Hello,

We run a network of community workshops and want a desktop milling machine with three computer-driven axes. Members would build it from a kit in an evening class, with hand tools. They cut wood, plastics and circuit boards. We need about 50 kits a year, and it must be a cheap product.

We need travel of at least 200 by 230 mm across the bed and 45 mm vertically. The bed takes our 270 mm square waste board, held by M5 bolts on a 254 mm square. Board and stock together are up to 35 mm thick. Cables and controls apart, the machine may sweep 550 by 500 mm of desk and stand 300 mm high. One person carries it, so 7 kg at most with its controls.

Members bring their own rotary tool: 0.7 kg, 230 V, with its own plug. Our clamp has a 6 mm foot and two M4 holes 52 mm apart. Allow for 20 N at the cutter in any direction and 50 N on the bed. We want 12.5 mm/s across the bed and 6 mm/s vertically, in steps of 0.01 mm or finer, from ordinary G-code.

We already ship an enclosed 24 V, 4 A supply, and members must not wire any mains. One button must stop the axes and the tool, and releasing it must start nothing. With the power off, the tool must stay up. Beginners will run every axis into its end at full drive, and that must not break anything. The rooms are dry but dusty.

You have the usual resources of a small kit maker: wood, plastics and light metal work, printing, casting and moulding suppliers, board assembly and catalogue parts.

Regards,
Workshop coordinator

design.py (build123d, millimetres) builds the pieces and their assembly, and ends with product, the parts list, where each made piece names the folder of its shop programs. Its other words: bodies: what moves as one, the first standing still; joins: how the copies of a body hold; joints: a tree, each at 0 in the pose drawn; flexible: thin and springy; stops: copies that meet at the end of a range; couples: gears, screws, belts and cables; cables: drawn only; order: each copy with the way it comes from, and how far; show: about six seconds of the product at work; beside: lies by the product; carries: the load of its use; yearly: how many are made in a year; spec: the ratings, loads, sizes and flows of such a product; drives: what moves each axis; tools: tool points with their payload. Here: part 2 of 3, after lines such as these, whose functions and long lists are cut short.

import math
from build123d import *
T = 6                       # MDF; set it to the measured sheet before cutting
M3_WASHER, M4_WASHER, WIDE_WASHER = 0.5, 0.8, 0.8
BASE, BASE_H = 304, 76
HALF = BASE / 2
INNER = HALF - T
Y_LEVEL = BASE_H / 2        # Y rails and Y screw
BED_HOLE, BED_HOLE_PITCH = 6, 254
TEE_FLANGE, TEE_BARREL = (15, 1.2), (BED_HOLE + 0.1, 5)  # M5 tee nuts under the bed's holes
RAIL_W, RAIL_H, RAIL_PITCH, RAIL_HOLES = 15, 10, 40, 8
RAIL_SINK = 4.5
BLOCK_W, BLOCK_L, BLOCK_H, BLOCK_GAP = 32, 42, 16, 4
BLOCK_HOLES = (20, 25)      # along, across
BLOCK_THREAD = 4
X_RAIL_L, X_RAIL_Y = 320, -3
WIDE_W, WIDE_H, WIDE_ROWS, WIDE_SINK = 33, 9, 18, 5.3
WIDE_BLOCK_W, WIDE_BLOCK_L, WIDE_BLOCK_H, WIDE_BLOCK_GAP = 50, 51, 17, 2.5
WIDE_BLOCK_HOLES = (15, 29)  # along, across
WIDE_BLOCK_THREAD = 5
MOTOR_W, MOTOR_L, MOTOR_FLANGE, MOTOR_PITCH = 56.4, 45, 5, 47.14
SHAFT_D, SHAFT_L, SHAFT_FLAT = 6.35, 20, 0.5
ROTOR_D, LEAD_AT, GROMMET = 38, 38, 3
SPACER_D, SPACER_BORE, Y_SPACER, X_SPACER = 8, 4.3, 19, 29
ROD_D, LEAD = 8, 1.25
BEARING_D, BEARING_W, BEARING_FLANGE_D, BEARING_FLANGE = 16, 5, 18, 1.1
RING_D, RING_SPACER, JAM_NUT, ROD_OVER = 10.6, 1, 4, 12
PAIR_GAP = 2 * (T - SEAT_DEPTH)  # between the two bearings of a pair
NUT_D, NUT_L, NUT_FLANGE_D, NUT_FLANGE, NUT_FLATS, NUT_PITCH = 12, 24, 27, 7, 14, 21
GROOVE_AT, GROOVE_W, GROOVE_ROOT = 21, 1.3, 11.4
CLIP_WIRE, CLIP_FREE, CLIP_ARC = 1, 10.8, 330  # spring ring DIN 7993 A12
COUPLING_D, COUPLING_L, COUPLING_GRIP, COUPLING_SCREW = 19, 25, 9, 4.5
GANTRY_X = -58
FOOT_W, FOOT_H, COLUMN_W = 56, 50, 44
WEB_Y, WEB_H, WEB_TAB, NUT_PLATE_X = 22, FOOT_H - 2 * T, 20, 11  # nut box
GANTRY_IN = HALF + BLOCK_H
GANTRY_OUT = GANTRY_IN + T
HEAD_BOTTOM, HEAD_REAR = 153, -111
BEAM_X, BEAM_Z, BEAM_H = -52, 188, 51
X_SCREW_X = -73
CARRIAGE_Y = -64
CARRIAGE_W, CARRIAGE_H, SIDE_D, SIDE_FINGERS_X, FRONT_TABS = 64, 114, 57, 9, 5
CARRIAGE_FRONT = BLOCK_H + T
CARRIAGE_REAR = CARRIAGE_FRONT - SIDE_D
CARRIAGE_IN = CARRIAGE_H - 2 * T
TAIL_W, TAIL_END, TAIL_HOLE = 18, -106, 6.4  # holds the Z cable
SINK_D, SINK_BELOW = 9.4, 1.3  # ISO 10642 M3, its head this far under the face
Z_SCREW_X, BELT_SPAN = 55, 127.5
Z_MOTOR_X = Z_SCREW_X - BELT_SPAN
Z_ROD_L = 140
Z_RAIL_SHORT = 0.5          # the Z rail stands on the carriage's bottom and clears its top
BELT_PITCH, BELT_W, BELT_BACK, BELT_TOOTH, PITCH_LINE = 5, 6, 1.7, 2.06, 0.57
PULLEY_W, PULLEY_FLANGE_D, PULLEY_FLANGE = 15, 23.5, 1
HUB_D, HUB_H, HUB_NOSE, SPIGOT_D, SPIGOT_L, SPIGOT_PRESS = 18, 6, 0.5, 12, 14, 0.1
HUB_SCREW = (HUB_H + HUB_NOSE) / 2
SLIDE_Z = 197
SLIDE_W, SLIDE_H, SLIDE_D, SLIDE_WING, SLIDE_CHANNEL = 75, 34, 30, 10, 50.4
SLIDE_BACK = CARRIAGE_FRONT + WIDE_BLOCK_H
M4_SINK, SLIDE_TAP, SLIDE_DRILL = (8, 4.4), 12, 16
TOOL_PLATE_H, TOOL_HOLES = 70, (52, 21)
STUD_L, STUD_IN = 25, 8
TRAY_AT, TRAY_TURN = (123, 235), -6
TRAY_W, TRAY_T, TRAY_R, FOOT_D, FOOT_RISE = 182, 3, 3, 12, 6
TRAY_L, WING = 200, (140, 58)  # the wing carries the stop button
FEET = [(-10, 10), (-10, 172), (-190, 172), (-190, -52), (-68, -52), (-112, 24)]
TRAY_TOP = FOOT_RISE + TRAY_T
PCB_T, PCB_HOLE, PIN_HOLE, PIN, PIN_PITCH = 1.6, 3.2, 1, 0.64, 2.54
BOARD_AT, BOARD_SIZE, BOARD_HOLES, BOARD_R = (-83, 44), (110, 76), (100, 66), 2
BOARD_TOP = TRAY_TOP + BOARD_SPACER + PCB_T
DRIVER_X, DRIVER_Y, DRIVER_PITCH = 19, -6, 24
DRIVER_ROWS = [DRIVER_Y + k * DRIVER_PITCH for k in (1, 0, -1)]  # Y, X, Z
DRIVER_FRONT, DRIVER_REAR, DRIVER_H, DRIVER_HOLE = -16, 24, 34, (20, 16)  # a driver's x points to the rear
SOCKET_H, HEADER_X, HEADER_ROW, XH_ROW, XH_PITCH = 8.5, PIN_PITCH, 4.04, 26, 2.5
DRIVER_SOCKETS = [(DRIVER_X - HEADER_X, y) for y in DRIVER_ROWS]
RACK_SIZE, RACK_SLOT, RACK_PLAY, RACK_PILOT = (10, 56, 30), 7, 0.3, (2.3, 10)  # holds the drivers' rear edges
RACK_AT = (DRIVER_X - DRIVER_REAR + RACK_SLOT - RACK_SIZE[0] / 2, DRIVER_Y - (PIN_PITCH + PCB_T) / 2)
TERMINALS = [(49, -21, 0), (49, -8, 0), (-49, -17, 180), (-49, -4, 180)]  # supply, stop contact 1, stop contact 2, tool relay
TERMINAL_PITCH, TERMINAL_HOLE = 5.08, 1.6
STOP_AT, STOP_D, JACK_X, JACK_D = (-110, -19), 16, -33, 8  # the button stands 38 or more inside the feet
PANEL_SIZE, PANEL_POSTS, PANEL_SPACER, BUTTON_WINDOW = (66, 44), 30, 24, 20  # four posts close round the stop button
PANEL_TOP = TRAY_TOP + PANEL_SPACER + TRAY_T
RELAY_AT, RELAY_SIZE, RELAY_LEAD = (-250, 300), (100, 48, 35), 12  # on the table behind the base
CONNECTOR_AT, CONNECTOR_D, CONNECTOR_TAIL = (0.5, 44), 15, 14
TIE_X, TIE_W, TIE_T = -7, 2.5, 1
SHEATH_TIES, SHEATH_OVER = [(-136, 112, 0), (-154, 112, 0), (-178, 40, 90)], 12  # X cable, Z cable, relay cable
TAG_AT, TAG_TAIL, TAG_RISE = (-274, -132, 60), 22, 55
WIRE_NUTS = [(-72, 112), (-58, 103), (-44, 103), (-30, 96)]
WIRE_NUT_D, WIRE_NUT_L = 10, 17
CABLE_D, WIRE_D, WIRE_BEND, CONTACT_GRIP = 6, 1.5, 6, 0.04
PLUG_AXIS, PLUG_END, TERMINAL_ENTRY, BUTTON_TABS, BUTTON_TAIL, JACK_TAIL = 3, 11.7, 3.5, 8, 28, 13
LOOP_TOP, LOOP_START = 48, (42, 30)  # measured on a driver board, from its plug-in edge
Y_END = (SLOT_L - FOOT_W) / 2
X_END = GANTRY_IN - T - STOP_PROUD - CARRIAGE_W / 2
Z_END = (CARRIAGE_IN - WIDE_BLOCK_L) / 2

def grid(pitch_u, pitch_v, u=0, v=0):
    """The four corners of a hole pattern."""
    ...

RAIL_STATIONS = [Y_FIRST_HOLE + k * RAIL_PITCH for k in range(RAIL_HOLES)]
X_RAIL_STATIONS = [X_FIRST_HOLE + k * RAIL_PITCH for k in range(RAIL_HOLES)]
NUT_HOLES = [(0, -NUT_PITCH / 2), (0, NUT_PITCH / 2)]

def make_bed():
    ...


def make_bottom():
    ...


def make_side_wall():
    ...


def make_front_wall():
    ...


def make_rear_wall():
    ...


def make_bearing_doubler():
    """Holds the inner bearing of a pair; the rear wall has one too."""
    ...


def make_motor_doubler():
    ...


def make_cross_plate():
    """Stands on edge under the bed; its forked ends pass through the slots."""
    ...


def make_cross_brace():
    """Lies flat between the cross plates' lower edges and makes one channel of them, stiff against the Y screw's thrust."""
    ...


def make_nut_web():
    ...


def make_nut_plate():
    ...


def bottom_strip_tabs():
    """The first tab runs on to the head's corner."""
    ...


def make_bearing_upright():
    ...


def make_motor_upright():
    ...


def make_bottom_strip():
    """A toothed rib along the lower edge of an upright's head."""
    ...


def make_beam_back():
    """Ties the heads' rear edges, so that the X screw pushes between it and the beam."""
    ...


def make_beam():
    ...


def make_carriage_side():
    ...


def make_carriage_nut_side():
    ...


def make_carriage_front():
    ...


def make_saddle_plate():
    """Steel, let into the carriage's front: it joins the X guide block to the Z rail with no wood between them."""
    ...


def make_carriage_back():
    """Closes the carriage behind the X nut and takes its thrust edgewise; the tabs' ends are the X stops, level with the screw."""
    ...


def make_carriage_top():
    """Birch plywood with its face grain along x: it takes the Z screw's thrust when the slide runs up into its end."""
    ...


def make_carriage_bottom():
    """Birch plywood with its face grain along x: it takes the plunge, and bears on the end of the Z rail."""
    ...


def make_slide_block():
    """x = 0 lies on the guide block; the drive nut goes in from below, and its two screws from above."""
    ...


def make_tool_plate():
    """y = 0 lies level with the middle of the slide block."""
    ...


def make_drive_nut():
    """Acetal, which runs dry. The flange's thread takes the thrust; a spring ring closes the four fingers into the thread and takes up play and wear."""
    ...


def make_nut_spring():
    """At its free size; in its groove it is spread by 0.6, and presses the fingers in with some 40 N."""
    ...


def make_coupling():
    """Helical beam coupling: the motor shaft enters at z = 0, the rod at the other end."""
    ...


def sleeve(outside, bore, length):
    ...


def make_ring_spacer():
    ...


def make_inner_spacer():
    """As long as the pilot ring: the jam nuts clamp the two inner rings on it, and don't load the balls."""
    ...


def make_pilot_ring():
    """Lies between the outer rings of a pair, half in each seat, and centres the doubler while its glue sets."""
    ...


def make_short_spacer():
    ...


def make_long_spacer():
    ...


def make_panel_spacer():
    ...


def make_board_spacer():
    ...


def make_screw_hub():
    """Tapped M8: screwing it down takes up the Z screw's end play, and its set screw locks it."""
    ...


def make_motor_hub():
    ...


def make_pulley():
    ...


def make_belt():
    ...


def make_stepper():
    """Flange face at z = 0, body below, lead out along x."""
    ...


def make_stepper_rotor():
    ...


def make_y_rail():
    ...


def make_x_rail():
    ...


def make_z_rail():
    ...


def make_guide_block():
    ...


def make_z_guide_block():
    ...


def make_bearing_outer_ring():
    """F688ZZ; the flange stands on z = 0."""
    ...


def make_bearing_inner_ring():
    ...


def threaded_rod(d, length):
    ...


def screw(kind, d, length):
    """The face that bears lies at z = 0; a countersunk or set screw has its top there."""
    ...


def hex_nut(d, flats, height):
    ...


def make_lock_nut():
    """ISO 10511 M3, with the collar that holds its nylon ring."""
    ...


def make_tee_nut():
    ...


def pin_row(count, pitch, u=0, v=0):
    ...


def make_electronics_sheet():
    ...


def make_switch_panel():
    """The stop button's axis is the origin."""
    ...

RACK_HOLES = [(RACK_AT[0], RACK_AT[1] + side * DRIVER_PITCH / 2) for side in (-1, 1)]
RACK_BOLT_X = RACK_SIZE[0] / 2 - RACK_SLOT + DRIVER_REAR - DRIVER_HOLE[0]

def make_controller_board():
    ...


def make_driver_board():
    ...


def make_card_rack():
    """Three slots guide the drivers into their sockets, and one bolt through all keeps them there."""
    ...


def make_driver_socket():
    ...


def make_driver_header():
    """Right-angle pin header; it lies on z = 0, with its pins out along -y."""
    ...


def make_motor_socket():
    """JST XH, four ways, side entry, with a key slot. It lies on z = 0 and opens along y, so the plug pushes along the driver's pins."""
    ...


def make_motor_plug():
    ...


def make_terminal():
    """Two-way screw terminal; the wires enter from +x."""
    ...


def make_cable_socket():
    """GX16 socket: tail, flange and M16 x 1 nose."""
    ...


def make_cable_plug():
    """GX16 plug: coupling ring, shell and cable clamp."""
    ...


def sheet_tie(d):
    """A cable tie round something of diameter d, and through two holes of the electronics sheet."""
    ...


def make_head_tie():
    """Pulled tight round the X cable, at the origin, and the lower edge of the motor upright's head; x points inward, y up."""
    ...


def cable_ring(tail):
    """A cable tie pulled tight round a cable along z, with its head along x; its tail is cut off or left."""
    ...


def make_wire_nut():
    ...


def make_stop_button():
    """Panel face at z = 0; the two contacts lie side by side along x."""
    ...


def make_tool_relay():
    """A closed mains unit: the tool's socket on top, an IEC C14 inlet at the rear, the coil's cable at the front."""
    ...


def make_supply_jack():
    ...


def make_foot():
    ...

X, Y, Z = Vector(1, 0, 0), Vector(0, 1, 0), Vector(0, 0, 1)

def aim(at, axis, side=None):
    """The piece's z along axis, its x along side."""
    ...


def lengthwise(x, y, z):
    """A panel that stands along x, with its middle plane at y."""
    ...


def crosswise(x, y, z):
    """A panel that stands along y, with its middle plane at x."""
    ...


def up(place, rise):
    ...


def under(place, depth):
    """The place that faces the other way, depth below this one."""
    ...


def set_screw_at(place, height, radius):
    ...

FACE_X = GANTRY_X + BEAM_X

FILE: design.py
TOP_Z, BOTTOM_Z = BEAM_Z + CARRIAGE_H / 2, BEAM_Z - CARRIAGE_H / 2
TRAY = Pos(*TRAY_AT, 0) * Rot(0, 0, TRAY_TURN)

Y_RAILS = [aim((0, side * HALF, Y_LEVEL), Y * side, X) for side in (-1, 1)]
X_RAIL = aim((FACE_X, 0, BEAM_Z), X, Y)
Z_RAIL = aim((FACE_X + CARRIAGE_FRONT, CARRIAGE_Y, BEAM_Z), X, Z)
Y_BLOCKS = [rail * Pos(GANTRY_X, 0, 0) for rail in Y_RAILS]
X_BLOCK = X_RAIL * Pos(CARRIAGE_Y, 0, 0)
Z_BLOCK = Z_RAIL * Pos(SLIDE_Z - BEAM_Z, 0, 0)

Y_MOTOR = aim((HALF + Y_SPACER, 0, Y_LEVEL), -X, Y)
X_MOTOR = aim((GANTRY_X + X_SCREW_X, GANTRY_OUT + X_SPACER, BEAM_Z), -Y, -Z)
Z_MOTOR = aim((FACE_X + Z_MOTOR_X, CARRIAGE_Y, TOP_Z - T), Z, -X)
ROTORS = [Y_MOTOR * Rot(0, 0, -90), X_MOTOR * Rot(0, 0, 180), Z_MOTOR * Rot(0, 0, -90)]
COUPLINGS = [up(rotor, SHAFT_L - COUPLING_GRIP) for rotor in ROTORS[:2]]

Y_SEAT = aim((-HALF, 0, Y_LEVEL), -X)
X_SEAT = aim((GANTRY_X + X_SCREW_X, -GANTRY_OUT, BEAM_Z), -Y)
Z_SEATS = [aim((FACE_X + Z_SCREW_X, CARRIAGE_Y, BEAM_Z + side * CARRIAGE_H / 2), Z * side, Y) for side in (-1, 1)]
PAIR_SEATS = [Y_SEAT, under(Y_SEAT, 2 * T), X_SEAT, under(X_SEAT, 2 * T)]
PAIR_MIDDLES = [up(seat, -T - PAIR_GAP / 2) for seat in (Y_SEAT, X_SEAT)]
BEARINGS = PAIR_SEATS + Z_SEATS
X_DOUBLERS = [lengthwise(GANTRY_X + X_SCREW_X, side * (GANTRY_IN - T / 2), BEAM_Z) for side in (-1, 1)]
ROD_SHORT = SHAFT_L + COUPLING_L - 2 * COUPLING_GRIP  # motor flange to rod end
Y_ROD_L = BASE + ROD_OVER + Y_SPACER - ROD_SHORT
X_ROD_L = 2 * GANTRY_OUT + ROD_OVER + X_SPACER - ROD_SHORT
HUBS = [aim((FACE_X + x, CARRIAGE_Y, TOP_Z + BEARING_FLANGE), Z, Y) for x in (Z_SCREW_X, Z_MOTOR_X)]
DRIVE_NUTS = [aim((GANTRY_X + NUT_PLATE_X - T / 2, 0, Y_LEVEL), -X, Z),
              aim((GANTRY_X + X_SCREW_X, CARRIAGE_Y + CARRIAGE_W / 2 - T, BEAM_Z), -Y, X),
              aim((FACE_X + Z_SCREW_X, CARRIAGE_Y, SLIDE_Z - SLIDE_H / 2 - NUT_FLANGE), Z, Y)]
TOOL_FACE = aim((FACE_X + SLIDE_BACK + SLIDE_D + T, CARRIAGE_Y, SLIDE_Z), X, Y)
TAIL = Pos(FACE_X + TAIL_END + TAIL_W / 2, CARRIAGE_Y, BOTTOM_Z)
HEAD_TIE = aim((GANTRY_X + bottom_strip_tabs()[1][0], GANTRY_OUT + CABLE_D / 2, HEAD_BOTTOM + T / 2), -X, -Y)
TAG = aim(TAG_AT, Z, -X)

BOARD = TRAY * Pos(*BOARD_AT, BOARD_TOP)
DRIVERS = [BOARD * aim((DRIVER_X, y - PIN_PITCH / 2, SOCKET_H), Y, -X) for y in DRIVER_ROWS]  # on the parts' side
RACK = BOARD * Pos(*RACK_AT, 0)
RACK_BOLT = RACK * aim((RACK_BOLT_X, -RACK_SIZE[1] / 2, SOCKET_H + DRIVER_HOLE[1]), -Y)
TERMINAL_PLACES = [BOARD * Location((x, y), turn) for x, y, turn in TERMINALS]
PANEL = TRAY * Pos(*STOP_AT, PANEL_TOP)
RELAY = Pos(*RELAY_AT, 0)
CONNECTOR = TRAY * aim((*CONNECTOR_AT, TRAY_TOP + CONNECTOR_D / 2), X, Y)
SHEATH_PLACES = [TRAY * Location((x, y), turn) * aim((0, 0, TRAY_TOP + CABLE_D / 2), -Y, X) for x, y, turn in SHEATH_TIES]
WIRE_NUT_PLACES = [TRAY * aim((*at, TRAY_TOP + WIRE_NUT_D / 2), Y) for at in WIRE_NUTS]


def pattern(place, points, rise=0):
    return [place * Pos(u, v, rise) for u, v in points]


# Screw heads
RAIL_SCREWS = [p for rail, stations in zip(Y_RAILS + [X_RAIL], (RAIL_STATIONS, RAIL_STATIONS, X_RAIL_STATIONS))
               for p in pattern(rail, [(s, 0) for s in stations], RAIL_H - RAIL_SINK)]
Z_RAIL_SCREWS = pattern(Z_RAIL, grid(2 * RAIL_PITCH, WIDE_ROWS), WIDE_H - WIDE_SINK)
SADDLE_SCREWS = pattern(Z_RAIL, [(0, side * WIDE_ROWS / 2) for side in (-1, 1)], WIDE_H - WIDE_SINK)
Y_MOTOR_SCREWS, X_MOTOR_SCREWS = (pattern(under(motor, MOTOR_FLANGE), grid(MOTOR_PITCH, MOTOR_PITCH)) for motor in (Y_MOTOR, X_MOTOR))
Z_MOTOR_SCREWS = pattern(Z_MOTOR, grid(MOTOR_PITCH, MOTOR_PITCH), T + M4_WASHER)
TOOL_SCREWS = pattern(TOOL_FACE, grid(*TOOL_HOLES)[1::2], M4_WASHER)
TOOL_STUDS = pattern(TOOL_FACE, grid(*TOOL_HOLES)[::2], M4_WASHER)
BOARD_SCREWS = pattern(BOARD, grid(*BOARD_HOLES))
PANEL_SCREWS = pattern(PANEL, grid(PANEL_POSTS, PANEL_POSTS))
UPRIGHT_SCREWS = [p for block in Y_BLOCKS for p in pattern(block, grid(*BLOCK_HOLES), BLOCK_H + T + M3_WASHER)]
DRIVE_NUT_SCREWS = [p for nut in DRIVE_NUTS[:2] for p in pattern(under(nut, T), NUT_HOLES, WIDE_WASHER)]

# Washers that lie under a nut
RAIL_SEATS = [under(p, RAIL_H - RAIL_SINK + T) for p in RAIL_SCREWS]
BOARD_SEATS = [under(p, BOARD_TOP - FOOT_RISE) for p in BOARD_SCREWS]
M4_SEATS = ([under(p, MOTOR_FLANGE + Y_SPACER + T) for p in Y_MOTOR_SCREWS] + [under(p, MOTOR_FLANGE + X_SPACER + T) for p in X_MOTOR_SCREWS]
            + [under(p, WIDE_H - WIDE_SINK + T) for p in Z_RAIL_SCREWS] + [up(p, -M4_WASHER) for p in TOOL_STUDS]
            + [under(p, PANEL_TOP - FOOT_RISE) for p in PANEL_SCREWS])
M4_NUTS = [up(p, M4_WASHER) for p in M4_SEATS] + [under(p, M4_WASHER + T + MOTOR_FLANGE) for p in Z_MOTOR_SCREWS]

# The X motor's lower rear screw goes in from inside, where there is room for a key but not for a spanner
X_MOTOR_HEADS = [*X_MOTOR_SCREWS[:3], M4_NUTS[7]]
M4_NUTS[7] = X_MOTOR_SCREWS[3]

if __name__ == "__main__":
    def copies_at(places, piece):
        return [place * piece for place in places]

    assembly = Compound(children=[
        Pos(0, 0, 0) * make_bottom(),  # Bottom-1
        Pos(0, 0, BASE_H - T) * make_bed(),  # Bed-1
        *copies_at(pattern(Pos(0, 0, BASE_H - T), grid(BED_HOLE_PITCH, BED_HOLE_PITCH)), make_tee_nut()),  # Tee nut
        *copies_at([lengthwise(0, side * (HALF - T / 2), Y_LEVEL) for side in (-1, 1)], make_side_wall()),  # Side wall
        crosswise(HALF - T / 2, 0, Y_LEVEL) * make_front_wall(),  # Front wall-1
        crosswise(T / 2 - HALF, 0, Y_LEVEL) * make_rear_wall(),  # Rear wall-1
        *copies_at([crosswise(T / 2 - INNER, 0, Y_LEVEL), X_DOUBLERS[0]], make_bearing_doubler()),  # Bearing doubler
        X_DOUBLERS[1] * make_motor_doubler(),  # Motor doubler-1
        *copies_at([crosswise(GANTRY_X + side * (FOOT_W - T) / 2, 0, Y_LEVEL) for side in (-1, 1)], make_cross_plate()),  # Cross plate
        *copies_at([lengthwise(GANTRY_X, side * WEB_Y, Y_LEVEL) for side in (-1, 1)], make_nut_web()),  # Nut web
        crosswise(GANTRY_X + NUT_PLATE_X, 0, Y_LEVEL) * make_nut_plate(),  # Nut plate-1
        Pos(GANTRY_X, 0, Y_LEVEL - FOOT_H / 2) * make_cross_brace(),  # Cross brace-1
        lengthwise(GANTRY_X, T / 2 - GANTRY_OUT, 0) * make_bearing_upright(),  # Bearing upright-1
        lengthwise(GANTRY_X, GANTRY_OUT - T / 2, 0) * make_motor_upright(),  # Motor upright-1
        *copies_at([aim((GANTRY_X, side * GANTRY_IN, HEAD_BOTTOM + (1 + side) * T / 2), Z * -side, X) for side in (-1, 1)], make_bottom_strip()),  # Bottom strip
        crosswise(FACE_X - T / 2, 0, BEAM_Z) * make_beam(),  # Beam-1
        crosswise(GANTRY_X + HEAD_REAR + T / 2, 0, 0) * make_beam_back(),  # Beam back-1
        lengthwise(FACE_X, CARRIAGE_Y - (CARRIAGE_W - T) / 2, BEAM_Z) * make_carriage_side(),  # Carriage side-1
        lengthwise(FACE_X, CARRIAGE_Y + (CARRIAGE_W - T) / 2, BEAM_Z) * make_carriage_nut_side(),  # Carriage nut side-1
        up(X_BLOCK, BLOCK_H) * make_carriage_front(),  # Carriage front-1
        up(X_BLOCK, BLOCK_H) * make_saddle_plate(),  # Saddle plate-1
        crosswise(FACE_X + CARRIAGE_REAR + T / 2, CARRIAGE_Y, BEAM_Z) * make_carriage_back(),  # Carriage back-1
        Pos(FACE_X, CARRIAGE_Y, TOP_Z - T) * make_carriage_top(),  # Carriage top-1
        Pos(FACE_X, CARRIAGE_Y, BOTTOM_Z) * make_carriage_bottom(),  # Carriage bottom-1
        Pos(FACE_X + SLIDE_BACK, CARRIAGE_Y, SLIDE_Z) * make_slide_block(),  # Slide block-1
        up(TOOL_FACE, -T) * make_tool_plate(),  # Tool plate-1
        *copies_at(Y_RAILS, make_y_rail()),  # Y rail
        X_RAIL * Pos(X_RAIL_Y, 0, 0) * make_x_rail(),  # X rail-1
        Z_RAIL * Pos(-Z_RAIL_SHORT / 2, 0, 0) * make_z_rail(),  # Z rail-1
        *copies_at(Y_BLOCKS + [X_BLOCK], make_guide_block()),  # Guide block
        Z_BLOCK * make_z_guide_block(),  # Z guide block-1
        *copies_at([Y_MOTOR, X_MOTOR, Z_MOTOR], make_stepper()),  # Stepper
        *copies_at(ROTORS, make_stepper_rotor()),  # Stepper rotor
        *copies_at([under(p, MOTOR_FLANGE) for p in Y_MOTOR_SCREWS], make_short_spacer()),  # Short spacer
        *copies_at([under(p, MOTOR_FLANGE) for p in X_MOTOR_SCREWS], make_long_spacer()),  # Long spacer
        *copies_at(COUPLINGS, make_coupling()),  # Coupling
        up(Y_SEAT, ROD_OVER) * threaded_rod(ROD_D, Y_ROD_L),  # Y lead screw-1
        up(X_SEAT, ROD_OVER) * threaded_rod(ROD_D, X_ROD_L),  # X lead screw-1
        up(Z_SEATS[0], BEARING_FLANGE + JAM_NUT) * threaded_rod(ROD_D, Z_ROD_L),  # Z lead screw-1
        up(Z_SEATS[0], BEARING_FLANGE) * hex_nut(ROD_D, 13, JAM_NUT),  # End nut-1
        *copies_at(DRIVE_NUTS, make_drive_nut()),  # Drive nut
        *copies_at([up(nut, GROOVE_AT) * Rot(0, 0, (360 - CLIP_ARC) / 2) for nut in DRIVE_NUTS], make_nut_spring()),  # Nut spring
        *copies_at(BEARINGS, make_bearing_outer_ring()),  # Bearing outer ring
        *copies_at(BEARINGS, make_bearing_inner_ring()),  # Bearing inner ring
        *copies_at(PAIR_MIDDLES, make_pilot_ring()),  # Pilot ring
        *copies_at(PAIR_MIDDLES, make_inner_spacer()),  # Inner spacer
        *copies_at([up(seat, BEARING_FLANGE) for seat in PAIR_SEATS], make_ring_spacer()),  # Ring spacer
        *copies_at([up(seat, BEARING_FLANGE + RING_SPACER + k * JAM_NUT) for seat in PAIR_SEATS for k in (0, 1)], hex_nut(ROD_D, 13, JAM_NUT)),  # Jam nut
        HUBS[0] * make_screw_hub(),  # Screw hub-1
        HUBS[1] * make_motor_hub(),  # Motor hub-1
        *copies_at([up(hub, HUB_H) for hub in HUBS], make_pulley()),  # Pulley
        Pos(FACE_X + Z_SCREW_X - BELT_SPAN / 2, CARRIAGE_Y, TOP_Z + BEARING_FLANGE + HUB_H + PULLEY_W - PULLEY_FLANGE - BELT_W - 0.3) * make_belt(),  # Belt-1
        *copies_at([set_screw_at(c, z, r + 5) for c in COUPLINGS for z, r in ((COUPLING_SCREW, SHAFT_D / 2 - SHAFT_FLAT), (COUPLING_L - COUPLING_SCREW, ROD_D / 2))], screw("set", 4, 5)),  # Coupling set screw
        *copies_at([set_screw_at(h, HUB_SCREW, r + 4) for h, r in zip(HUBS, (ROD_D / 2, SHAFT_D / 2 - SHAFT_FLAT))], screw("set", 3, 4)),  # Hub set screw
        *copies_at(RAIL_SCREWS, screw("cap", 3, 16)),  # Rail screw
        *copies_at(Z_RAIL_SCREWS, screw("cap", 4, 16)),  # Z rail screw
        *copies_at(SADDLE_SCREWS, screw("cap", 4, 8)),  # Saddle screw
        *copies_at(UPRIGHT_SCREWS, screw("button", 3, 10)),  # Upright screw
        *copies_at(DRIVE_NUT_SCREWS, screw("cap", 3, 16)),  # Drive nut screw
        *copies_at(pattern(DRIVE_NUTS[2], NUT_HOLES, NUT_FLANGE + SLIDE_H), screw("cap", 3, 40)),  # Z nut screw
        *copies_at(pattern(X_BLOCK, grid(*BLOCK_HOLES), BLOCK_H + T - SINK_BELOW - 0.04), screw("countersunk", 3, 8)),  # Carriage screw
        *copies_at(pattern(Z_BLOCK, grid(*WIDE_BLOCK_HOLES), WIDE_BLOCK_H + SLIDE_D - M4_SINK[1]), screw("cap", 4, 30)),  # Slide screw
        *copies_at(Y_MOTOR_SCREWS, screw("cap", 4, 35)),  # Y motor screw
        *copies_at(X_MOTOR_HEADS, screw("cap", 4, 45)),  # X motor screw
        *copies_at(Z_MOTOR_SCREWS + TOOL_SCREWS, screw("pan", 4, 16)),  # Pan screw
        *copies_at([up(p, STUD_L - STUD_IN - T - M4_WASHER) for p in TOOL_STUDS], threaded_rod(4, STUD_L)),  # Tool stud
        *copies_at(BOARD_SCREWS, screw("cap", 3, 16)),  # Board screw
        *copies_at(PANEL_SCREWS, screw("cap", 4, 35)),  # Panel screw
        *copies_at(RAIL_SEATS + [up(p, -WIDE_WASHER) for p in DRIVE_NUT_SCREWS], sleeve(9, 3.2, WIDE_WASHER)),  # Wide washer
        *copies_at(BOARD_SEATS, sleeve(7, 3.2, M3_WASHER)),  # M3 washer
        *copies_at([up(p, -M3_WASHER) for p in UPRIGHT_SCREWS], sleeve(6, 3.2, M3_WASHER)),  # Upright washer
        *copies_at([up(p, WIDE_WASHER) for p in RAIL_SEATS] + [up(p, M3_WASHER) for p in BOARD_SEATS], hex_nut(3, 5.5, 2.4)),  # M3 nut
        *copies_at(M4_SEATS + [up(p, -M4_WASHER) for p in Z_MOTOR_SCREWS + TOOL_SCREWS], sleeve(9, 4.3, M4_WASHER)),  # M4 washer
        *copies_at(M4_NUTS, hex_nut(4, 7, 3.2)),  # M4 nut
        up(TRAY, FOOT_RISE) * make_electronics_sheet(),  # Electronics sheet-1
        *copies_at(pattern(TRAY, FEET, FOOT_RISE), make_foot()),  # Foot
        *copies_at([under(p, PCB_T) for p in BOARD_SCREWS], make_board_spacer()),  # Board spacer
        up(BOARD, -PCB_T) * make_controller_board(),  # Controller board-1
        *copies_at(pattern(BOARD, DRIVER_SOCKETS), make_driver_socket()),  # Driver socket
        *copies_at(TERMINAL_PLACES, make_terminal()),  # Terminal
        RACK * make_card_rack(),  # Card rack-1
        *copies_at([under(p, PCB_T) for p in pattern(BOARD, RACK_HOLES)], screw("tapping", 2.9, 9.5)),  # Rack screw
        RACK_BOLT * screw("cap", 3, 60),  # Rack bolt-1
        under(RACK_BOLT, RACK_SIZE[1]) * make_lock_nut(),  # Rack nut-1
        *copies_at([up(p, -PCB_T) for p in DRIVERS], make_driver_board()),  # Driver board
        *copies_at([p * Pos(HEADER_X, 0, 0) for p in DRIVERS], make_driver_header()),  # Driver header
        *copies_at([p * Pos(0, XH_ROW, 0) for p in DRIVERS], make_motor_socket()),  # Motor socket
        *copies_at([p * Pos(0, XH_ROW, 0) for p in DRIVERS], make_motor_plug()),  # Motor plug
        *copies_at([under(p, TRAY_T) for p in PANEL_SCREWS], make_panel_spacer()),  # Panel spacer
        up(PANEL, -TRAY_T) * make_switch_panel(),  # Switch panel-1
        PANEL * make_stop_button(),  # Stop button-1
        under(PANEL, TRAY_T) * hex_nut(STOP_D, 19, 3),  # Button nut-1
        PANEL * Pos(JACK_X, 0, 0) * make_supply_jack(),  # Supply jack-1
        under(PANEL * Pos(JACK_X, 0, 0), TRAY_T) * hex_nut(JACK_D, 13, JAM_NUT),  # Jack nut-1
        RELAY * make_tool_relay(),  # Tool relay-1
        CONNECTOR * make_cable_socket(),  # Cable socket-1
        CONNECTOR * make_cable_plug(),  # Cable plug-1
        up(CONNECTOR, TIE_X - CONNECTOR_AT[0]) * sheet_tie(CONNECTOR_D),  # Cable tie-1
        *copies_at(SHEATH_PLACES, sheet_tie(CABLE_D)),  # Sheath tie
        HEAD_TIE * make_head_tie(),  # Head tie-1
        *copies_at([up(TAIL, T), up(TAIL, -TIE_W)], cable_ring(0)),  # Tail tie
        up(TAG, -TIE_W / 2) * cable_ring(TAG_TAIL),  # Tag tie-1
        *copies_at(WIRE_NUT_PLACES[1:3], make_wire_nut()),  # Yellow wire nut
        *copies_at(WIRE_NUT_PLACES[::3], make_wire_nut()),  # Black wire nut
    ])


# ---- The product
def named(piece, *numbers):
    return [f"{piece}-{n}" for n in numbers]


def run(piece, first, last):
    return named(piece, *range(first, last + 1))


def made(name, material, finish, **more):
    return {name: {"folder": name.lower().replace(" ", "_"), "material": material, "finish": finish, **more}}


def thread(d, pitch, start, end, male=False):
    return {"male": male, "d": d, "pitch": pitch, "from": list(start), "to": list(end)}


def block_threads(holes, height, d, pitch, depth):
    return [thread(d, pitch, (u, v, height), (u, v, height - depth)) for u, v in grid(*holes)]


def put(copies, way=None, travel=30, **more):
    step = {"put": [copies] if isinstance(copies, str) else copies, **more}
    return {**step, "from": list(way), "travel": travel} if way else step


def nutted(size, first, last, way, travel=10):
    """Washers, then nuts."""
    return [put(run(f"{size} washer", first, last), way, travel), put(run(f"{size} nut", first, last), way, travel)]


def rail_nutted(first, last, way):
    return [put(run("Wide washer", first, last), way, 10), put(run("M3 nut", first, last), way, 10)]


def jammed(seat, way, order=1):
    """The ring spacer and the two jam nuts at one of the four bearings of the long screws."""
    return [put(copy, way) for copy in (f"Ring spacer-{seat}", *named("Jam nut", 2 * seat - 1, 2 * seat))[::order]]


def bearing(n):
    return [f"Bearing outer ring-{n}", f"Bearing inner ring-{n}"]


def glued(piece, *others):
    return [[piece, other, "glue"] for other in others]


def point(body, place, at, way):
    """A cable's point and direction, given in a piece's place."""
    origin = (place * Pos(*at)).position
    return [body, list(origin), list((place * Pos(*at) * Pos(*way)).position - origin)]


def free(body, at, way):
    return point(body, Pos(), at, way)


def wire(colour, *through):
    return {"d": WIRE_D, "finish": f"{colour} plastic", "through": list(through)}


def sheath(*through):
    return {"d": CABLE_D, "finish": "black rubber", "through": list(through)}


def onto_sheet(n, y):
    """A motor cable's sheath climbs over the sheet's rear edge at y and ends just past its tie."""
    x, lying = SHEATH_TIES[n][0], CABLE_D / 2
    return [on_sheet(-TRAY_L - 40, y - 10, lying + 0.5 - TRAY_TOP, (1, 0.6, 0)), on_sheet(-TRAY_L, y, lying + 0.5, (1, 0, 0)),
            on_sheet(x, y - 30, lying, (0, -1, 0)), point("base", SHEATH_PLACES[n], (0, 0, SHEATH_OVER), (0, 0, 1))]


def motor_lead(colour, tie, driver, u):
    """From the end of a motor cable's sheath, in a loop over the driver, down into its plug."""
    return wire(colour, point("base", tie, (u / 2, 0, SHEATH_OVER), (0, 0, 1)), point("base", tie, (u / 2 + 2, 24, 36), (0.1, 0.8, 1)),
                point("base", driver, (LOOP_START[0], LOOP_START[1] - u / 2, PLUG_AXIS + WIRE_BEND), (-1, 0.5, -0.5)),
                point("base", driver, (u + 9, LOOP_TOP - u / 2, PLUG_AXIS), (-1, 0, 0)), point("base", driver, (u, XH_ROW + PLUG_END, PLUG_AXIS), (0, -1, 0)))


def nut_lead(colour, nut, u):
    """From the Y driver's plug, over and down behind the driver, to a wire nut."""
    end = XH_ROW + PLUG_END
    arch = [((end, PLUG_AXIS), (1, 0)), ((end + WIRE_BEND, PLUG_AXIS + WIRE_BEND), (0, 1)), ((end, PLUG_AXIS + 2 * WIRE_BEND), (-1, 0)), ((14, PLUG_AXIS + 2 * WIRE_BEND), (-1, 0))]
    return wire(colour, *[point("base", DRIVERS[0], (u, *at), (0, *way)) for at, way in arch], point("base", nut, (5, 1, -10), (-1, 0, 1)), *into_wire_nut(nut, 1))


def into_wire_nut(nut, side):
    return [point("base", nut, (0, side, depth), (0, 0, 1)) for depth in (-2, 8)]


def terminal_end(n, side):
    """Straight into one way of a terminal."""
    return [point("base", TERMINAL_PLACES[n - 1], (x, side * TERMINAL_PITCH / 2, TERMINAL_ENTRY), (-1, 0, 0)) for x in (6, 0)]


def on_sheet(x, y, rise, way):
    return point("base", TRAY, (x, y, TRAY_TOP + rise), way)


def supply_lead(colour, side):
    """From the jack, along the near edge of the controller, into terminal 1."""
    x, y = STOP_AT[0] + JACK_X + 2 * side, STOP_AT[1]
    return wire(colour, point("base", PANEL, (JACK_X + 2 * side, 0, -JACK_TAIL), (0, 0, -1)), on_sheet(x, y + 9, 5 + side, (0, 1, 0)),
                on_sheet(x + 13, 3, 4 + side, (1, 0, 0)), on_sheet(-26, 3, 4 + side, (1, 0, 0)), on_sheet(-14 + 2 * side, 14, 8 + side, (0, 1, 0.3)), *terminal_end(1, side))


def button_tab(way, side):
    return point("base", PANEL, (way * BUTTON_TABS / 2, side * BUTTON_TABS / 2, 3 - BUTTON_TAIL), (way, 0, 0))


def stop_lead(side):
    """From the stop button's first contact, under the controller, round its front edge into terminal 2."""
    x, y = STOP_AT[0] + 32 - side, BOARD_AT[1] + TERMINALS[1][1] + side * TERMINAL_PITCH / 2
    return wire("red", button_tab(1, side), on_sheet(x - 10, STOP_AT[1] + side * BUTTON_TABS / 2, 1, (1, 0, 0)), on_sheet(x, -4, 1, (0, 1, 0)),
                on_sheet(x, y - 10, 1, (0, 1, 0)), on_sheet(x + 10, y, 1, (1, 0, 0)), on_sheet(-28, y, 1, (1, 0, 0)), on_sheet(-23, y, 6, (0, 0, 1)), *terminal_end(2, side))


def safe_lead(side):
    """From the stop button's second contact, under the jack, into terminal 3."""
    x = STOP_AT[0] - 44 + side
    return wire("blue", button_tab(-1, side), on_sheet(x + 10, STOP_AT[1] + side * BUTTON_TABS / 2, 1, (-1, 0, 0)), on_sheet(x, -4, 1, (0, 1, 0)),
                on_sheet(x, 14, 5, (0, 1, 0.4)), *terminal_end(3, side))


LEAD_OUT = ((MOTOR_W / 2 + GROMMET, 0, -LEAD_AT), (1, 0, 0))
LEAD_COLOURS = ("red", "blue", "green", "black")
XH_PINS = [u for u, _ in pin_row(4, XH_PITCH)]
TRAY_X = Vector(math.cos(math.radians(TRAY_TURN)), math.sin(math.radians(TRAY_TURN)), 0)
TRAY_Y = Z.cross(TRAY_X)
MDF_PANELS = ["Bottom", "Bed", "Side wall", "Front wall", "Rear wall", "Bearing doubler", "Motor doubler", "Cross plate", "Cross brace", "Nut web", "Nut plate",
              "Bearing upright", "Motor upright", "Bottom strip", "Beam", "Beam back", "Carriage side", "Carriage nut side", "Carriage front", "Carriage back",
              "Tool plate", "Electronics sheet", "Switch panel"]
STEPPER = "NEMA 23 stepper motor 56 x 45, 200 steps, 0.6 N m, 1.4 A"
BEARING = "flanged ball bearing F688ZZ 8x16x5"
CONNECTOR_NAME = "GX16 four-pin cable connector, 5 A"
STEEL = {"material": "bearing steel 100Cr6"}
SEATS = ("Rear wall-1", "Bearing doubler-1", "Bearing upright-1", "Bearing doubler-2", "Carriage bottom-1", "Carriage top-1")

product = {
    "name": "Prototype three-axis desktop CNC mill",
    "yearly": 50,
    "pieces": {
        **{k: v for name in MDF_PANELS for k, v in made(name, "MDF", "MDF").items()},
        **made("Slide block", "aluminium 6061-T6", "aluminium", threads=[thread(4, 0.7, (SLIDE_D, u, v), (SLIDE_D - SLIDE_TAP, u, v)) for u, v in grid(*TOOL_HOLES)]),
        **made("Carriage bottom", "plywood", "plywood"),
        **made("Carriage top", "plywood", "plywood"),
        **made("Saddle plate", "mild steel S235", "blackened steel", threads=[thread(4, 0.7, (side * WIDE_ROWS / 2, 0, T), (side * WIDE_ROWS / 2, 0, 0)) for side in (-1, 1)]),
        **made("Drive nut", "acetal (POM)", "black plastic", threads=[thread(ROD_D, LEAD, (0, 0, 0), (0, 0, NUT_L)), *[thread(3, 0.5, (u, v, 0), (u, v, NUT_FLANGE)) for u, v in NUT_HOLES]]),
        **made("Pilot ring", "brass C360", "brass"),
        **made("Inner spacer", "brass C360", "brass"),
        **made("Ring spacer", "brass C360", "brass"),
        **made("Short spacer", "PA6", "white plastic"),
        **made("Long spacer", "PA6", "white plastic"),
        **made("Panel spacer", "PA6", "white plastic"),
        **made("Board spacer", "PA6", "white plastic"),
        **made("Card rack", "PA12", "black plastic"),
        **made("Screw hub", "aluminium 6061-T6", "aluminium"),
        **made("Motor hub", "aluminium 6061-T6", "aluminium"),

        **made("Pulley", "PA12", "white plastic"),
        **made("Controller board", "FR4", "green plastic"),
        **made("Driver board", "FR4", "green plastic"),
        "Y rail": {"bought": f"profile rail MGN15 x {BASE}", "finish": "#6b6c6a paint", "grams": 322, **STEEL},
        "X rail": {"bought": f"profile rail MGN15 x {X_RAIL_L}", "finish": "#6b6c6a paint", "grams": 339, **STEEL},
        "Z rail": {"bought": f"profile rail HRW17 x {CARRIAGE_IN - Z_RAIL_SHORT}", "finish": "blackened steel", "grams": 210, **STEEL},
        "Guide block": {"bought": "ball guide block MGN15C", "finish": "blackened steel", "grams": 60, "threads": block_threads(BLOCK_HOLES, BLOCK_H, 3, 0.5, BLOCK_THREAD), **STEEL},
        "Z guide block": {"bought": "ball guide block HRW17CR", "finish": "blackened steel", "grams": 120,
                          "threads": block_threads(WIDE_BLOCK_HOLES, WIDE_BLOCK_H, 4, 0.7, WIDE_BLOCK_THREAD), **STEEL},
        "Stepper": {"bought": STEPPER, "finish": "#242426 paint", "material": "mild steel S235", "grams": 440},
        "Stepper rotor": {"bought": STEPPER, "finish": "steel", "material": "mild steel S235", "grams": 130},
        "Bearing outer ring": {"bought": BEARING, "finish": "steel", "grams": 3, **STEEL},
        "Bearing inner ring": {"bought": BEARING, "finish": "steel", "grams": 1.5, **STEEL},
        "Belt": {"bought": "toothed belt HTD 320-5M, 6 wide", "finish": "black rubber", "material": "rubber", "grams": 7},
        "Coupling": {"bought": f"helical beam coupling {COUPLING_D} x {COUPLING_L}, bores {SHAFT_D} and {ROD_D}, 1 N m", "finish": "aluminium", "material": "aluminium 6061-T6", "grams": 14,
                     "threads": [thread(4, 0.7, (COUPLING_D / 2, 0, z), (d / 2, 0, z)) for z, d in ((COUPLING_SCREW, SHAFT_D), (COUPLING_L - COUPLING_SCREW, ROD_D))]},
        "Nut spring": {"bought": "round-wire spring clip DIN 7993 A12", "finish": "blackened steel", "material": "spring steel", "grams": 0.2, "flexible": True},
        "Y lead screw": {"bought": f"ROD M8x{Y_ROD_L}"},
        "X lead screw": {"bought": f"ROD M8x{X_ROD_L}"},
        "Z lead screw": {"bought": f"ROD M8x{Z_ROD_L}", "finish": "steel"},
        # Set screws, studs, single nuts and the screws in tapped holes are set with medium thread lock.
        "Jam nut": {"bought": "ISO4035 M8"},
        "End nut": {"bought": "ISO4035 M8"},
        "Tee nut": {"bought": "pronged tee nut M5 x 5", "finish": "zinc steel", "material": "mild steel S235", "grams": 2,
                    "threads": [thread(5, 0.8, (0, 0, TEE_BARREL[1]), (0, 0, -TEE_FLANGE[1]))]},
        "Coupling set screw": {"bought": "ISO4026 M4x5"},
        "Hub set screw": {"bought": "ISO4026 M3x4"},
        "Rail screw": {"bought": "ISO4762 M3x16", "finish": "zinc steel"},
        "Z rail screw": {"bought": "ISO4762 M4x16", "finish": "blackened steel"},
        "Saddle screw": {"bought": "ISO4762 M4x8", "finish": "blackened steel"},
        "Upright screw": {"bought": "ISO7380 M3x10", "finish": "blackened steel"},
        "Drive nut screw": {"bought": "ISO4762 M3x16"},
        "Z nut screw": {"bought": "ISO4762 M3x40"},
        "Carriage screw": {"bought": "ISO10642 M3x8"},
        "Slide screw": {"bought": "ISO4762 M4x30"},
        "Y motor screw": {"bought": "ISO4762 M4x35", "finish": "blackened steel"},
        "X motor screw": {"bought": "ISO4762 M4x45", "finish": "blackened steel"},
        "Pan screw": {"bought": "ISO7045 M4x16"},
        "Tool stud": {"bought": f"ROD M4x{STUD_L}"},
        "Board screw": {"bought": "ISO4762 M3x16"},
        "Panel screw": {"bought": "ISO4762 M4x35"},
        "Rack screw": {"bought": "TAPPING 2.9x9.5"},
        "Rack bolt": {"bought": "ISO4762 M3x60"},
        "Rack nut": {"bought": "ISO10511 M3"},
        "Wide washer": {"bought": "large washer ISO 7093 for M3, 9 x 0.8", "finish": "zinc steel", "material": "mild steel S235", "grams": 0.35},
        "M3 washer": {"bought": "ISO7089 M3"},
        "Upright washer": {"bought": "small washer ISO 7092 for M3, 6 x 0.5", "finish": "blackened steel", "material": "mild steel S235", "grams": 0.1},
        "M3 nut": {"bought": "ISO4032 M3"},
        "M4 washer": {"bought": "ISO7089 M4"},
        "M4 nut": {"bought": "ISO4032 M4"},
        "Foot": {"bought": f"FOOT {FOOT_D}x{FOOT_RISE}"},
        "Driver socket": {"bought": "pin socket 1 x 8 with a keying plug, 2.54 mm, 3 A", "finish": "black plastic", "material": "PBT-GF30", "grams": 0.5},
        "Driver header": {"bought": "right-angle pin header 1 x 8 less one pin, 2.54 mm, 3 A", "finish": "black plastic", "material": "brass C260", "grams": 0.5},
        "Motor socket": {"bought": "JST XH socket S4B-XH-A, 3 A", "finish": "white plastic", "material": "PA6", "grams": 0.5},
        "Motor plug": {"bought": "JST XH plug XHP-4, 3 A", "finish": "white plastic", "material": "PA6", "grams": 0.5},
        "Terminal": {"bought": "two-way screw terminal 5.08 mm, 15 A", "finish": "#1c6fd0 plastic", "material": "PA6", "grams": 2},
        "Stop button": {"bought": "latching emergency stop button 16 mm, two NC contacts, 24 V 5 A", "finish": "red plastic", "material": "PA6", "grams": 16,
                        "threads": [thread(STOP_D, 1, (0, 0, 0), (0, 0, -9), True)]},
        "Button nut": {"bought": "panel nut M16 x 1", "finish": "black plastic", "material": "PA6", "grams": 1, "threads": [thread(STOP_D, 1, (0, 0, 0), (0, 0, 3))]},
        "Supply jack": {"bought": "JACK 5.5x2.1"},
        "Jack nut": {"bought": "ISO4035 M8x1"},
        "Tool relay": {"bought": "enclosed relay outlet for the rotary tool, normally open, 230 V 10 A, coil 24 V 20 mA", "finish": "black plastic", "material": "ABS", "grams": 120},
        "Cable socket": {"bought": CONNECTOR_NAME, "finish": "chrome", "material": "zinc", "grams": 10},
        "Cable plug": {"bought": CONNECTOR_NAME, "finish": "chrome", "material": "zinc", "grams": 14},
        **{name: {"bought": "cable tie 2.5 mm", "finish": f"{colour} plastic", "material": "PA6", "grams": 0.3, "flexible": True}
           for name, colour in (("Cable tie", "white"), *[(f"{use} tie", "black") for use in ("Sheath", "Head", "Tail", "Tag")])},
        "Yellow wire nut": {"bought": "twist-on wire connector", "finish": "yellow plastic", "material": "PP", "grams": 1},
        "Black wire nut": {"bought": "twist-on wire connector, black", "finish": "black plastic", "material": "PP", "grams": 1},
    },
    "bodies": {
        "base": ["Bottom-1"],
        "gantry": [*named("Cross plate", 1, 2), "Cross brace-1", *named("Nut web", 1, 2), "Nut plate-1", "Drive nut-1", "Nut spring-1", *named("Drive nut screw", 1, 2),
                   *named("Wide washer", 25, 26), *named("Guide block", 1, 2), *run("Upright washer", 1, 8), "Head tie-1",
                   "Bearing upright-1", "Motor upright-1", *run("Upright screw", 1, 8), *named("Bottom strip", 1, 2), "Beam-1", "Beam back-1", "X rail-1",
                   *run("Rail screw", 17, 24), *run("Wide washer", 17, 24), *run("M3 nut", 17, 24),
                   "Bearing doubler-2", "Motor doubler-1", "Pilot ring-2", *named("Bearing outer ring", 3, 4),
                   "Stepper-2", *run("Long spacer", 1, 4), *run("X motor screw", 1, 4), *run("M4 washer", 5, 8), *run("M4 nut", 5, 8)],
        "carriage": ["Guide block-3", "Saddle plate-1", *run("Carriage screw", 1, 4), *named("Saddle screw", 1, 2),
                     "Carriage front-1", "Carriage back-1", "Carriage side-1", "Carriage nut side-1", "Carriage top-1", "Carriage bottom-1", *named("Tail tie", 1, 2),
                     "Drive nut-2", "Nut spring-2", *named("Drive nut screw", 3, 4), *named("Wide washer", 27, 28),
                     "Z rail-1", *run("Z rail screw", 1, 4), *run("M4 washer", 9, 12), *run("M4 nut", 9, 12),
                     *named("Bearing outer ring", 5, 6), "Stepper-3", *run("Pan screw", 1, 4), *run("M4 washer", 19, 22), *run("M4 nut", 19, 22), "Belt-1"],
        "slide": ["Z guide block-1", "Slide block-1", *run("Slide screw", 1, 4), "Drive nut-3", "Nut spring-3", *named("Z nut screw", 1, 2), "Tool plate-1",
                  *named("Pan screw", 5, 6), *named("Tool stud", 1, 2), *named("M4 washer", 13, 14, 23, 24), *named("M4 nut", 13, 14)],
        "Y screw": ["Y lead screw-1", "Stepper rotor-1", "Coupling-1", *named("Coupling set screw", 1, 2),
                    *named("Bearing inner ring", 1, 2), "Inner spacer-1", *named("Ring spacer", 1, 2), *run("Jam nut", 1, 4)],
        "X screw": ["X lead screw-1", "Stepper rotor-2", "Coupling-2", *named("Coupling set screw", 3, 4),
                    *named("Bearing inner ring", 3, 4), "Inner spacer-2", *named("Ring spacer", 3, 4), *run("Jam nut", 5, 8)],
        "Z screw": ["Z lead screw-1", "End nut-1", *named("Bearing inner ring", 5, 6), "Screw hub-1", "Hub set screw-1", "Pulley-1"],
        "Z rotor": ["Stepper rotor-3", "Motor hub-1", "Hub set screw-2", "Pulley-2"],
    },
    "joins": [
        *[j for deck in ("Bottom-1", "Bed-1") for j in glued(deck, "Front wall-1", "Rear wall-1", *named("Side wall", 1, 2))],
        *[j for wall in named("Side wall", 1, 2) for j in glued(wall, "Front wall-1", "Rear wall-1")],
        *[j for web in named("Nut web", 1, 2) for j in glued(web, "Nut plate-1", *named("Cross plate", 1, 2))],
        *glued("Cross brace-1", *named("Cross plate", 1, 2), *named("Nut web", 1, 2)), *glued("Rear wall-1", "Bearing doubler-1"),
        *glued("Bearing upright-1", *named("Cross plate", 1, 2), "Beam-1", "Beam back-1", "Bottom strip-1", "Bearing doubler-2"),
        *glued("Motor upright-1", *named("Cross plate", 1, 2), "Beam-1", "Beam back-1", "Bottom strip-2", "Motor doubler-1"),
        *[j for plate in ("Beam-1", "Beam back-1") for j in glued(plate, "Bearing doubler-2", "Motor doubler-1")], *glued("Beam back-1", *named("Bottom strip", 1, 2)),
        *[j for side in ("Carriage side-1", "Carriage nut side-1") for j in glued(side, "Carriage front-1", "Carriage back-1", "Carriage top-1", "Carriage bottom-1")],
        *[j for plate in ("Carriage front-1", "Carriage back-1") for j in glued(plate, "Carriage top-1", "Carriage bottom-1")],
        *[[f"Bearing outer ring-{n}", seat, "press"] for n, seat in enumerate(SEATS, 1)],
        *[[f"Pilot ring-{n}", seat, "press"] for n, seat in zip((1, 1, 2, 2), SEATS)],
        *[[nut, "Bed-1", "press"] for nut in run("Tee nut", 1, 4)],
        *[[f"Nut spring-{n}", f"Drive nut-{n}", "clamp"] for n in (1, 2, 3)],
        ["Pulley-1", "Screw hub-1", "press"], ["Pulley-2", "Motor hub-1", "press"],
        ["End nut-1", "Z lead screw-1", "glue"],  # medium thread lock: a spanner undoes it, and the rod then screws out upward
        *glued("Electronics sheet-1", *run("Foot", 1, len(FEET))),  # self-adhesive
        *[[part, "Controller board-1", "solder"] for part in run("Driver socket", 1, 3) + run("Terminal", 1, 4)],
        *[[f"{part}-{n}", f"Driver board-{n}", "solder"] for part in ("Driver header", "Motor socket") for n in (1, 2, 3)],
        *[[f"Motor plug-{n}", f"Motor socket-{n}", "press"] for n in (1, 2, 3)],  # the plug's friction lock, pulled out by hand
        ["Cable tie-1", "Cable socket-1", "tie"], ["Head tie-1", "Bottom strip-2", "tie"],
        *[[tie, "Electronics sheet-1", "tie"] for tie in ("Cable tie-1", *run("Sheath tie", 1, 3))],
    ],
    "joints": [
        {"name": "Y", "type": "slide", "on": "base", "moves": "gantry", "at": [GANTRY_X, 0, Y_LEVEL], "axis": [1, 0, 0], "range": [-Y_END - GANTRY_X, Y_END - GANTRY_X]},
        {"name": "X", "type": "slide", "on": "gantry", "moves": "carriage", "at": list(X_BLOCK.position), "axis": [0, 1, 0], "range": [-X_END - CARRIAGE_Y, X_END - CARRIAGE_Y]},
        {"name": "Z", "type": "slide", "on": "carriage", "moves": "slide", "at": list(Z_BLOCK.position), "axis": [0, 0, 1], "range": [BEAM_Z - SLIDE_Z - Z_END, BEAM_Z - SLIDE_Z + Z_END]},
        {"name": "Y screw", "type": "hinge", "on": "base", "moves": "Y screw", "at": list(Y_SEAT.position), "axis": [1, 0, 0]},
        {"name": "X screw", "type": "hinge", "on": "gantry", "moves": "X screw", "at": list(X_SEAT.position), "axis": [0, 1, 0]},
        {"name": "Z screw", "type": "hinge", "on": "carriage", "moves": "Z screw", "at": list(Z_SEATS[1].position), "axis": [0, 0, 1]},
        {"name": "Z rotor", "type": "hinge", "on": "carriage", "moves": "Z rotor", "at": list(Z_MOTOR.position), "axis": [0, 0, 1]},
    ],
    "stops": [
        {"joint": "Y", "at": -Y_END - GANTRY_X, "between": ["Cross plate-1", "Side wall-1"]},
        {"joint": "Y", "at": Y_END - GANTRY_X, "between": ["Cross plate-2", "Side wall-1"]},
        {"joint": "X", "at": -X_END - CARRIAGE_Y, "between": ["Carriage back-1", "Bearing doubler-2"]},
        {"joint": "X", "at": X_END - CARRIAGE_Y, "between": ["Carriage back-1", "Motor doubler-1"]},
        {"joint": "Z", "at": BEAM_Z - SLIDE_Z - Z_END, "between": ["Z guide block-1", "Carriage bottom-1"]},
        {"joint": "Z", "at": BEAM_Z - SLIDE_Z + Z_END, "between": ["Z guide block-1", "Carriage top-1"]},
    ],
    "couples": [
        *[{"follows": f"{axis} screw", "drive": axis, "ratio": -360 / LEAD, "between": [f"{axis} lead screw-1", f"Drive nut-{n}"]} for n, axis in enumerate("YXZ", 1)],
        {"follows": "Z rotor", "drive": "Z screw", "between": ["Pulley-2", "Pulley-1"], "belt": "Belt-1"},
    ],
    # The drivers' 1 A holds each motor to 0.3 N m. Acetal on the M8 thread has a friction of 0.15 to 0.3, so an axis stalls at 330 to 170 N.
    # There are no limit switches: nut mounts, bearing seats and stops are sized for that stall. The threads lock themselves, so Z stays up without power.
    "drives": [{"joint": axis, "by": [f"Stepper-{n}", f"Stepper rotor-{n}"], "rated": 150, "peak": 330, "speed": speed, "brake": False}
               for n, (axis, speed) in enumerate((("Y", 12.5), ("X", 12.5), ("Z", 6)), 1)],
    # No rotary tool is fitted; its clamp goes on the tool plate's studs.
    "tools": [{"on": "Tool plate-1", "at": list((TOOL_FACE * Pos(0, -SLIDE_H / 2, 0)).position), "payload_kg": 0.7}],
    # Supply rails: 24 V 4 A from an enclosed supply at the jack (terminal 1, 0.5 mm2), through a 3 A fuse and a reverse diode;
    # from there through the stop button's first contact (terminal 2, 0.5 mm2) and a soft-start transistor to the drivers;
    # 9 V 30 mA from the board's regulator to the controller module, ahead of the stop button; each driver makes its own 5 V.
    # The button's second contact (terminal 3) feeds the tool relay's coil (terminal 4, 20 mA) and holds the controller's abort input high:
    # the button cuts drives and tool, and ends the program. The controller switches the coil's return, so nothing restarts when the button is released.
    # The rotary tool's own cord plugs into the relay outlet; no mains comes to the boards.
    # Y motor: driver 1, four leads, wire nuts, GX16 connector, Y cable. X motor: driver 2, X cable. Z motor: driver 3, Z cable.
    # Each motor lead is 0.34 mm2 and carries 1 A peak. The machine has no brakes, encoders, sensors or fans; limit switches and a probe can go on the controller's header.
    # The X cable is tied to the motor upright and hangs outside it; the Z cable is held in the carriage's tail by a tie on each side.
    "cables": [
        sheath(point("base", Y_MOTOR, *LEAD_OUT), free("base", (214, 66, 35), (0.5, 1, -0.2)), free("base", (245, 88, 25), (1, 0, -0.55)),
               free("base", (286, 66, 3.5), (0.8, -1, 0)), free("base", (350, 25, 3.5), (1, 0.1, 0)), free("base", (365, 120, 3.5), (-0.9, 1, 0)),
               free("base", (270, 218, 3.5), (-1, 0.85, 0)), free("base", (212, 256, 7), (-1, 0.6, 0.2)), point("base", CONNECTOR, (0, 0, 41), (0, 0, -1))),
        sheath(point("gantry", X_MOTOR, *LEAD_OUT), free("gantry", (-116, 236, 130), (1, -0.6, -0.4)), free("gantry", (-96, 207, 129), (0.1, -1, 0.25)),
               free("gantry", (-108, 182, 147), (-1, -0.6, 0.6)), point("gantry", HEAD_TIE, (0, 0, 0), (0, 0, 1)),
               free("gantry", (-190, 180, 144), (-1, 0.2, -0.55)), free("gantry", (-223, 189, 122), (-1, 0.2, -0.9)), free("gantry", (-249, 193, 82), (0, 0.1, -1)),
               free("base", (-215, 245, 3.5), (0.6, 1, 0)), *onto_sheet(0, 166)),
        sheath(point("carriage", Z_MOTOR, *LEAD_OUT), free("carriage", (-233, -64, 182), (0, 0, -1)),
               *[point("carriage", TAIL, (0, 0, z), (0, 0, -1)) for z in (T + TIE_W, -10)],
               free("carriage", (-225, -82, 88), (-1, -0.9, -0.05)), free("carriage", (-256, -112, 88), (-1, -1, 0)),
               point("base", TAG, (0, 0, 0), (0, 0, -1)), free("base", (-260, -126, 26), (0.8, 0.4, -1)), free("base", (-222, -96, 3.5), (0.7, 1, 0)),
               free("base", (-200, 150, 3.5), (0.2, 1, 0)), free("base", (-150, 290, 3.5), (0.5, 1, 0)), *onto_sheet(1, 150)),
        sheath(point("base", RELAY, (RELAY_SIZE[0] / 2 + GROMMET, 0, RELAY_LEAD), (1, 0, 0)), on_sheet(-TRAY_L, SHEATH_TIES[2][1], CABLE_D / 2 + 0.5, (1, 0, 0)),
               point("base", SHEATH_PLACES[2], (0, 0, SHEATH_OVER), (0, 0, 1))),
        *[wire(colour, point("base", SHEATH_PLACES[2], (-side, 0, SHEATH_OVER), (0, 0, 1)), *terminal_end(4, side)) for colour, side in (("red", 1), ("black", -1))],
        *[motor_lead(colour, tie, driver, u) for tie, driver in zip(SHEATH_PLACES, DRIVERS[1:]) for colour, u in zip(LEAD_COLOURS, XH_PINS)],
        *[nut_lead(colour, nut, u) for colour, u, nut in zip(LEAD_COLOURS, XH_PINS[::-1], WIRE_NUT_PLACES)],
        *[wire(colour, point("base", CONNECTOR, (u, v, -CONNECTOR_TAIL), (0, 0, -1)), on_sheet(-24 - u, 56 + u, 16 + v, (-0.3, 1, 0.3)),
               on_sheet(-26 - u, 76, 15 + v, (-0.3, 1, -0.2)), *into_wire_nut(nut, -1))
          for colour, (u, v), nut in zip(LEAD_COLOURS, grid(4, 4)[::-1], WIRE_NUT_PLACES)],
        supply_lead("red", 1), supply_lead("black", -1), *[lead(side) for lead in (stop_lead, safe_lead) for side in (-1, 1)],
    ],
    # A drive nut is screwed down when its rod is in the bearings, and a motor when the axis stands at its end. The rails' screws are
    # tightened last, one by one, as the block is run along them. Two jam nuts locked together hold a rod for the spanner.
    "order": [
        *[{"group": f"nut {n}", "steps": [put(f"Drive nut-{n}"), put(f"Nut spring-{n}", way, 10)]} for n, way in ((1, -X), (2, -Y), (3, Z))],
        {"group": "Y frame", "steps": [
            put("Nut plate-1"), put("Nut web-1", -Y), put("Nut web-2", Y), put("Cross plate-1", -X), put("Cross plate-2", X), put("Cross brace-1", -Z),
            put("@nut 1", Z, 40), put("Y lead screw-1", -X, Y_ROD_L), *jammed(2, -X, -1)]},
        *[{"group": f"side {n}", "steps": [
            put(f"Side wall-{n}"), put(f"Y rail-{n}", way), put(run("Rail screw", 8 * n - 7, 8 * n), way), *rail_nutted(8 * n - 7, 8 * n, -way),
            put(f"Guide block-{n}", -X, 130)]} for n, way in ((1, -Y), (2, Y))],
        {"group": "rear", "steps": [put("Rear wall-1"), put("Pilot ring-1", X), put("Bearing doubler-1", X), put(bearing(2), X)]},
        put("Bottom-1"), put("@side 1", -Y), put("@Y frame", Y, 60), put("@side 2", Y, 50),
        put("@rear", -X), put("Inner spacer-1", -X), put(bearing(1), -X), *jammed(1, -X),
        put(named("Wide washer", 25, 26), X), put(named("Drive nut screw", 1, 2), X), put("Front wall-1", X),
        put("Coupling-1", X), put("Coupling set screw-2", Z),
        put(run("Short spacer", 1, 4), X), put(["Stepper-1", "Stepper rotor-1"], X, 50), put(run("Y motor screw", 1, 4), X, 45), *nutted("M4", 1, 4, -X),
        put("Coupling set screw-1", Z),
        {"group": "floor", "steps": [put("Carriage bottom-1"), put(bearing(5), -Z)]},
        {"group": "screw pulley", "steps": [put("Screw hub-1"), put("Pulley-1", Z)]},
        {"group": "motor pulley", "steps": [put("Motor hub-1"), put("Pulley-2", Z)]},
        {"group": "deck", "steps": [
            put("Carriage top-1"), put(bearing(6), Z), put(["Stepper-3", "Stepper rotor-3"], -Z), put(run("M4 washer", 19, 22), Z),
            put(run("Pan screw", 1, 4), Z), put(run("M4 nut", 19, 22), -Z, 45), put("@motor pulley", Z), put("Hub set screw-2", Y)]},
        {"group": "beam", "steps": [
            put("Beam-1"), put("X rail-1", X), put(run("Rail screw", 17, 24), X), *rail_nutted(17, 24, -X), put("Guide block-3", -Y, 130),
            put("Saddle plate-1", X), put(run("Carriage screw", 1, 4), X), put("Carriage front-1", X),
            put("Carriage side-1", -Y, 90), put("Carriage nut side-1", Y, 235), put("@nut 2", -X), put("X lead screw-1", -Y, X_ROD_L), *jammed(4, -Y, -1),
            put("Carriage back-1", -X), put("@floor", -Z),
            put("Z rail-1", X), put(named("Saddle screw", 1, 2), X), put(run("Z rail screw", 1, 4), X), *nutted("M4", 9, 12, -X),
            put("Z guide block-1", Z, 75), put("Slide block-1", X), put(run("Slide screw", 1, 4), X, 35), put("@nut 3", path=[[0, 0, -20], [40, 0, 0]]),
            put("Z lead screw-1", Z, Z_ROD_L), put("End nut-1", -Z), put(named("Z nut screw", 1, 2), Z, 45), put("@deck", Z, 50),
            put("@screw pulley", Z), put("Hub set screw-1", Y),
            put("Belt-1", in_place="wound")]},  # endless: it passes over the flanges with the motor slid forward
        {"group": "bearing head", "steps": [
            put("Bearing upright-1"), put("Bottom strip-1", Y), put("Pilot ring-2", Y), put("Bearing doubler-2", Y), put(bearing(4), Y)]},
        {"group": "motor head", "steps": [put("Motor upright-1"), put("Bottom strip-2", -Y), put("Motor doubler-1", -Y)]},
        put("@bearing head", -Y), put(run("Upright washer", 1, 4), -Y), put(run("Upright screw", 1, 4), -Y), put("Beam back-1", -X), put("@beam", Y),
        put("Inner spacer-2", -Y), put(bearing(3), -Y), *jammed(3, -Y), put(named("Wide washer", 27, 28), Y), put(named("Drive nut screw", 3, 4), Y),
        put("Coupling-2", Y), put("Coupling set screw-4", Z),
        put("@motor head", Y, 40), put(run("Upright washer", 5, 8), Y), put(run("Upright screw", 5, 8), Y),
        put(run("Long spacer", 1, 4), Y), put(["Stepper-2", "Stepper rotor-2"], Y, 50), put(run("X motor screw", 1, 3), Y, 50), put(run("M4 washer", 5, 8), -Y, 6),
        put(run("M4 nut", 5, 7), -Y, 6), put("X motor screw-4", path=[[0, -55, 0], [0, 0, -40]]), put("M4 nut-8", Y, 45), put("Coupling set screw-3", Z),
        {"group": "bed", "steps": [put("Bed-1"), put(run("Tee nut", 1, 4), -Z)]}, put("@bed", path=[[0, 0, 8], [330, 0, 0]]),
        put(named("Tool stud", 1, 2), X), put("Tool plate-1", X), put(named("M4 washer", 23, 24), X), put(named("Pan screw", 5, 6), X), *nutted("M4", 13, 14, X, 20),
        *[{"group": f"driver {n}", "steps": [put(f"Driver board-{n}"), put([f"Driver header-{n}", f"Motor socket-{n}"], TRAY_Y)]} for n in (1, 2, 3)],
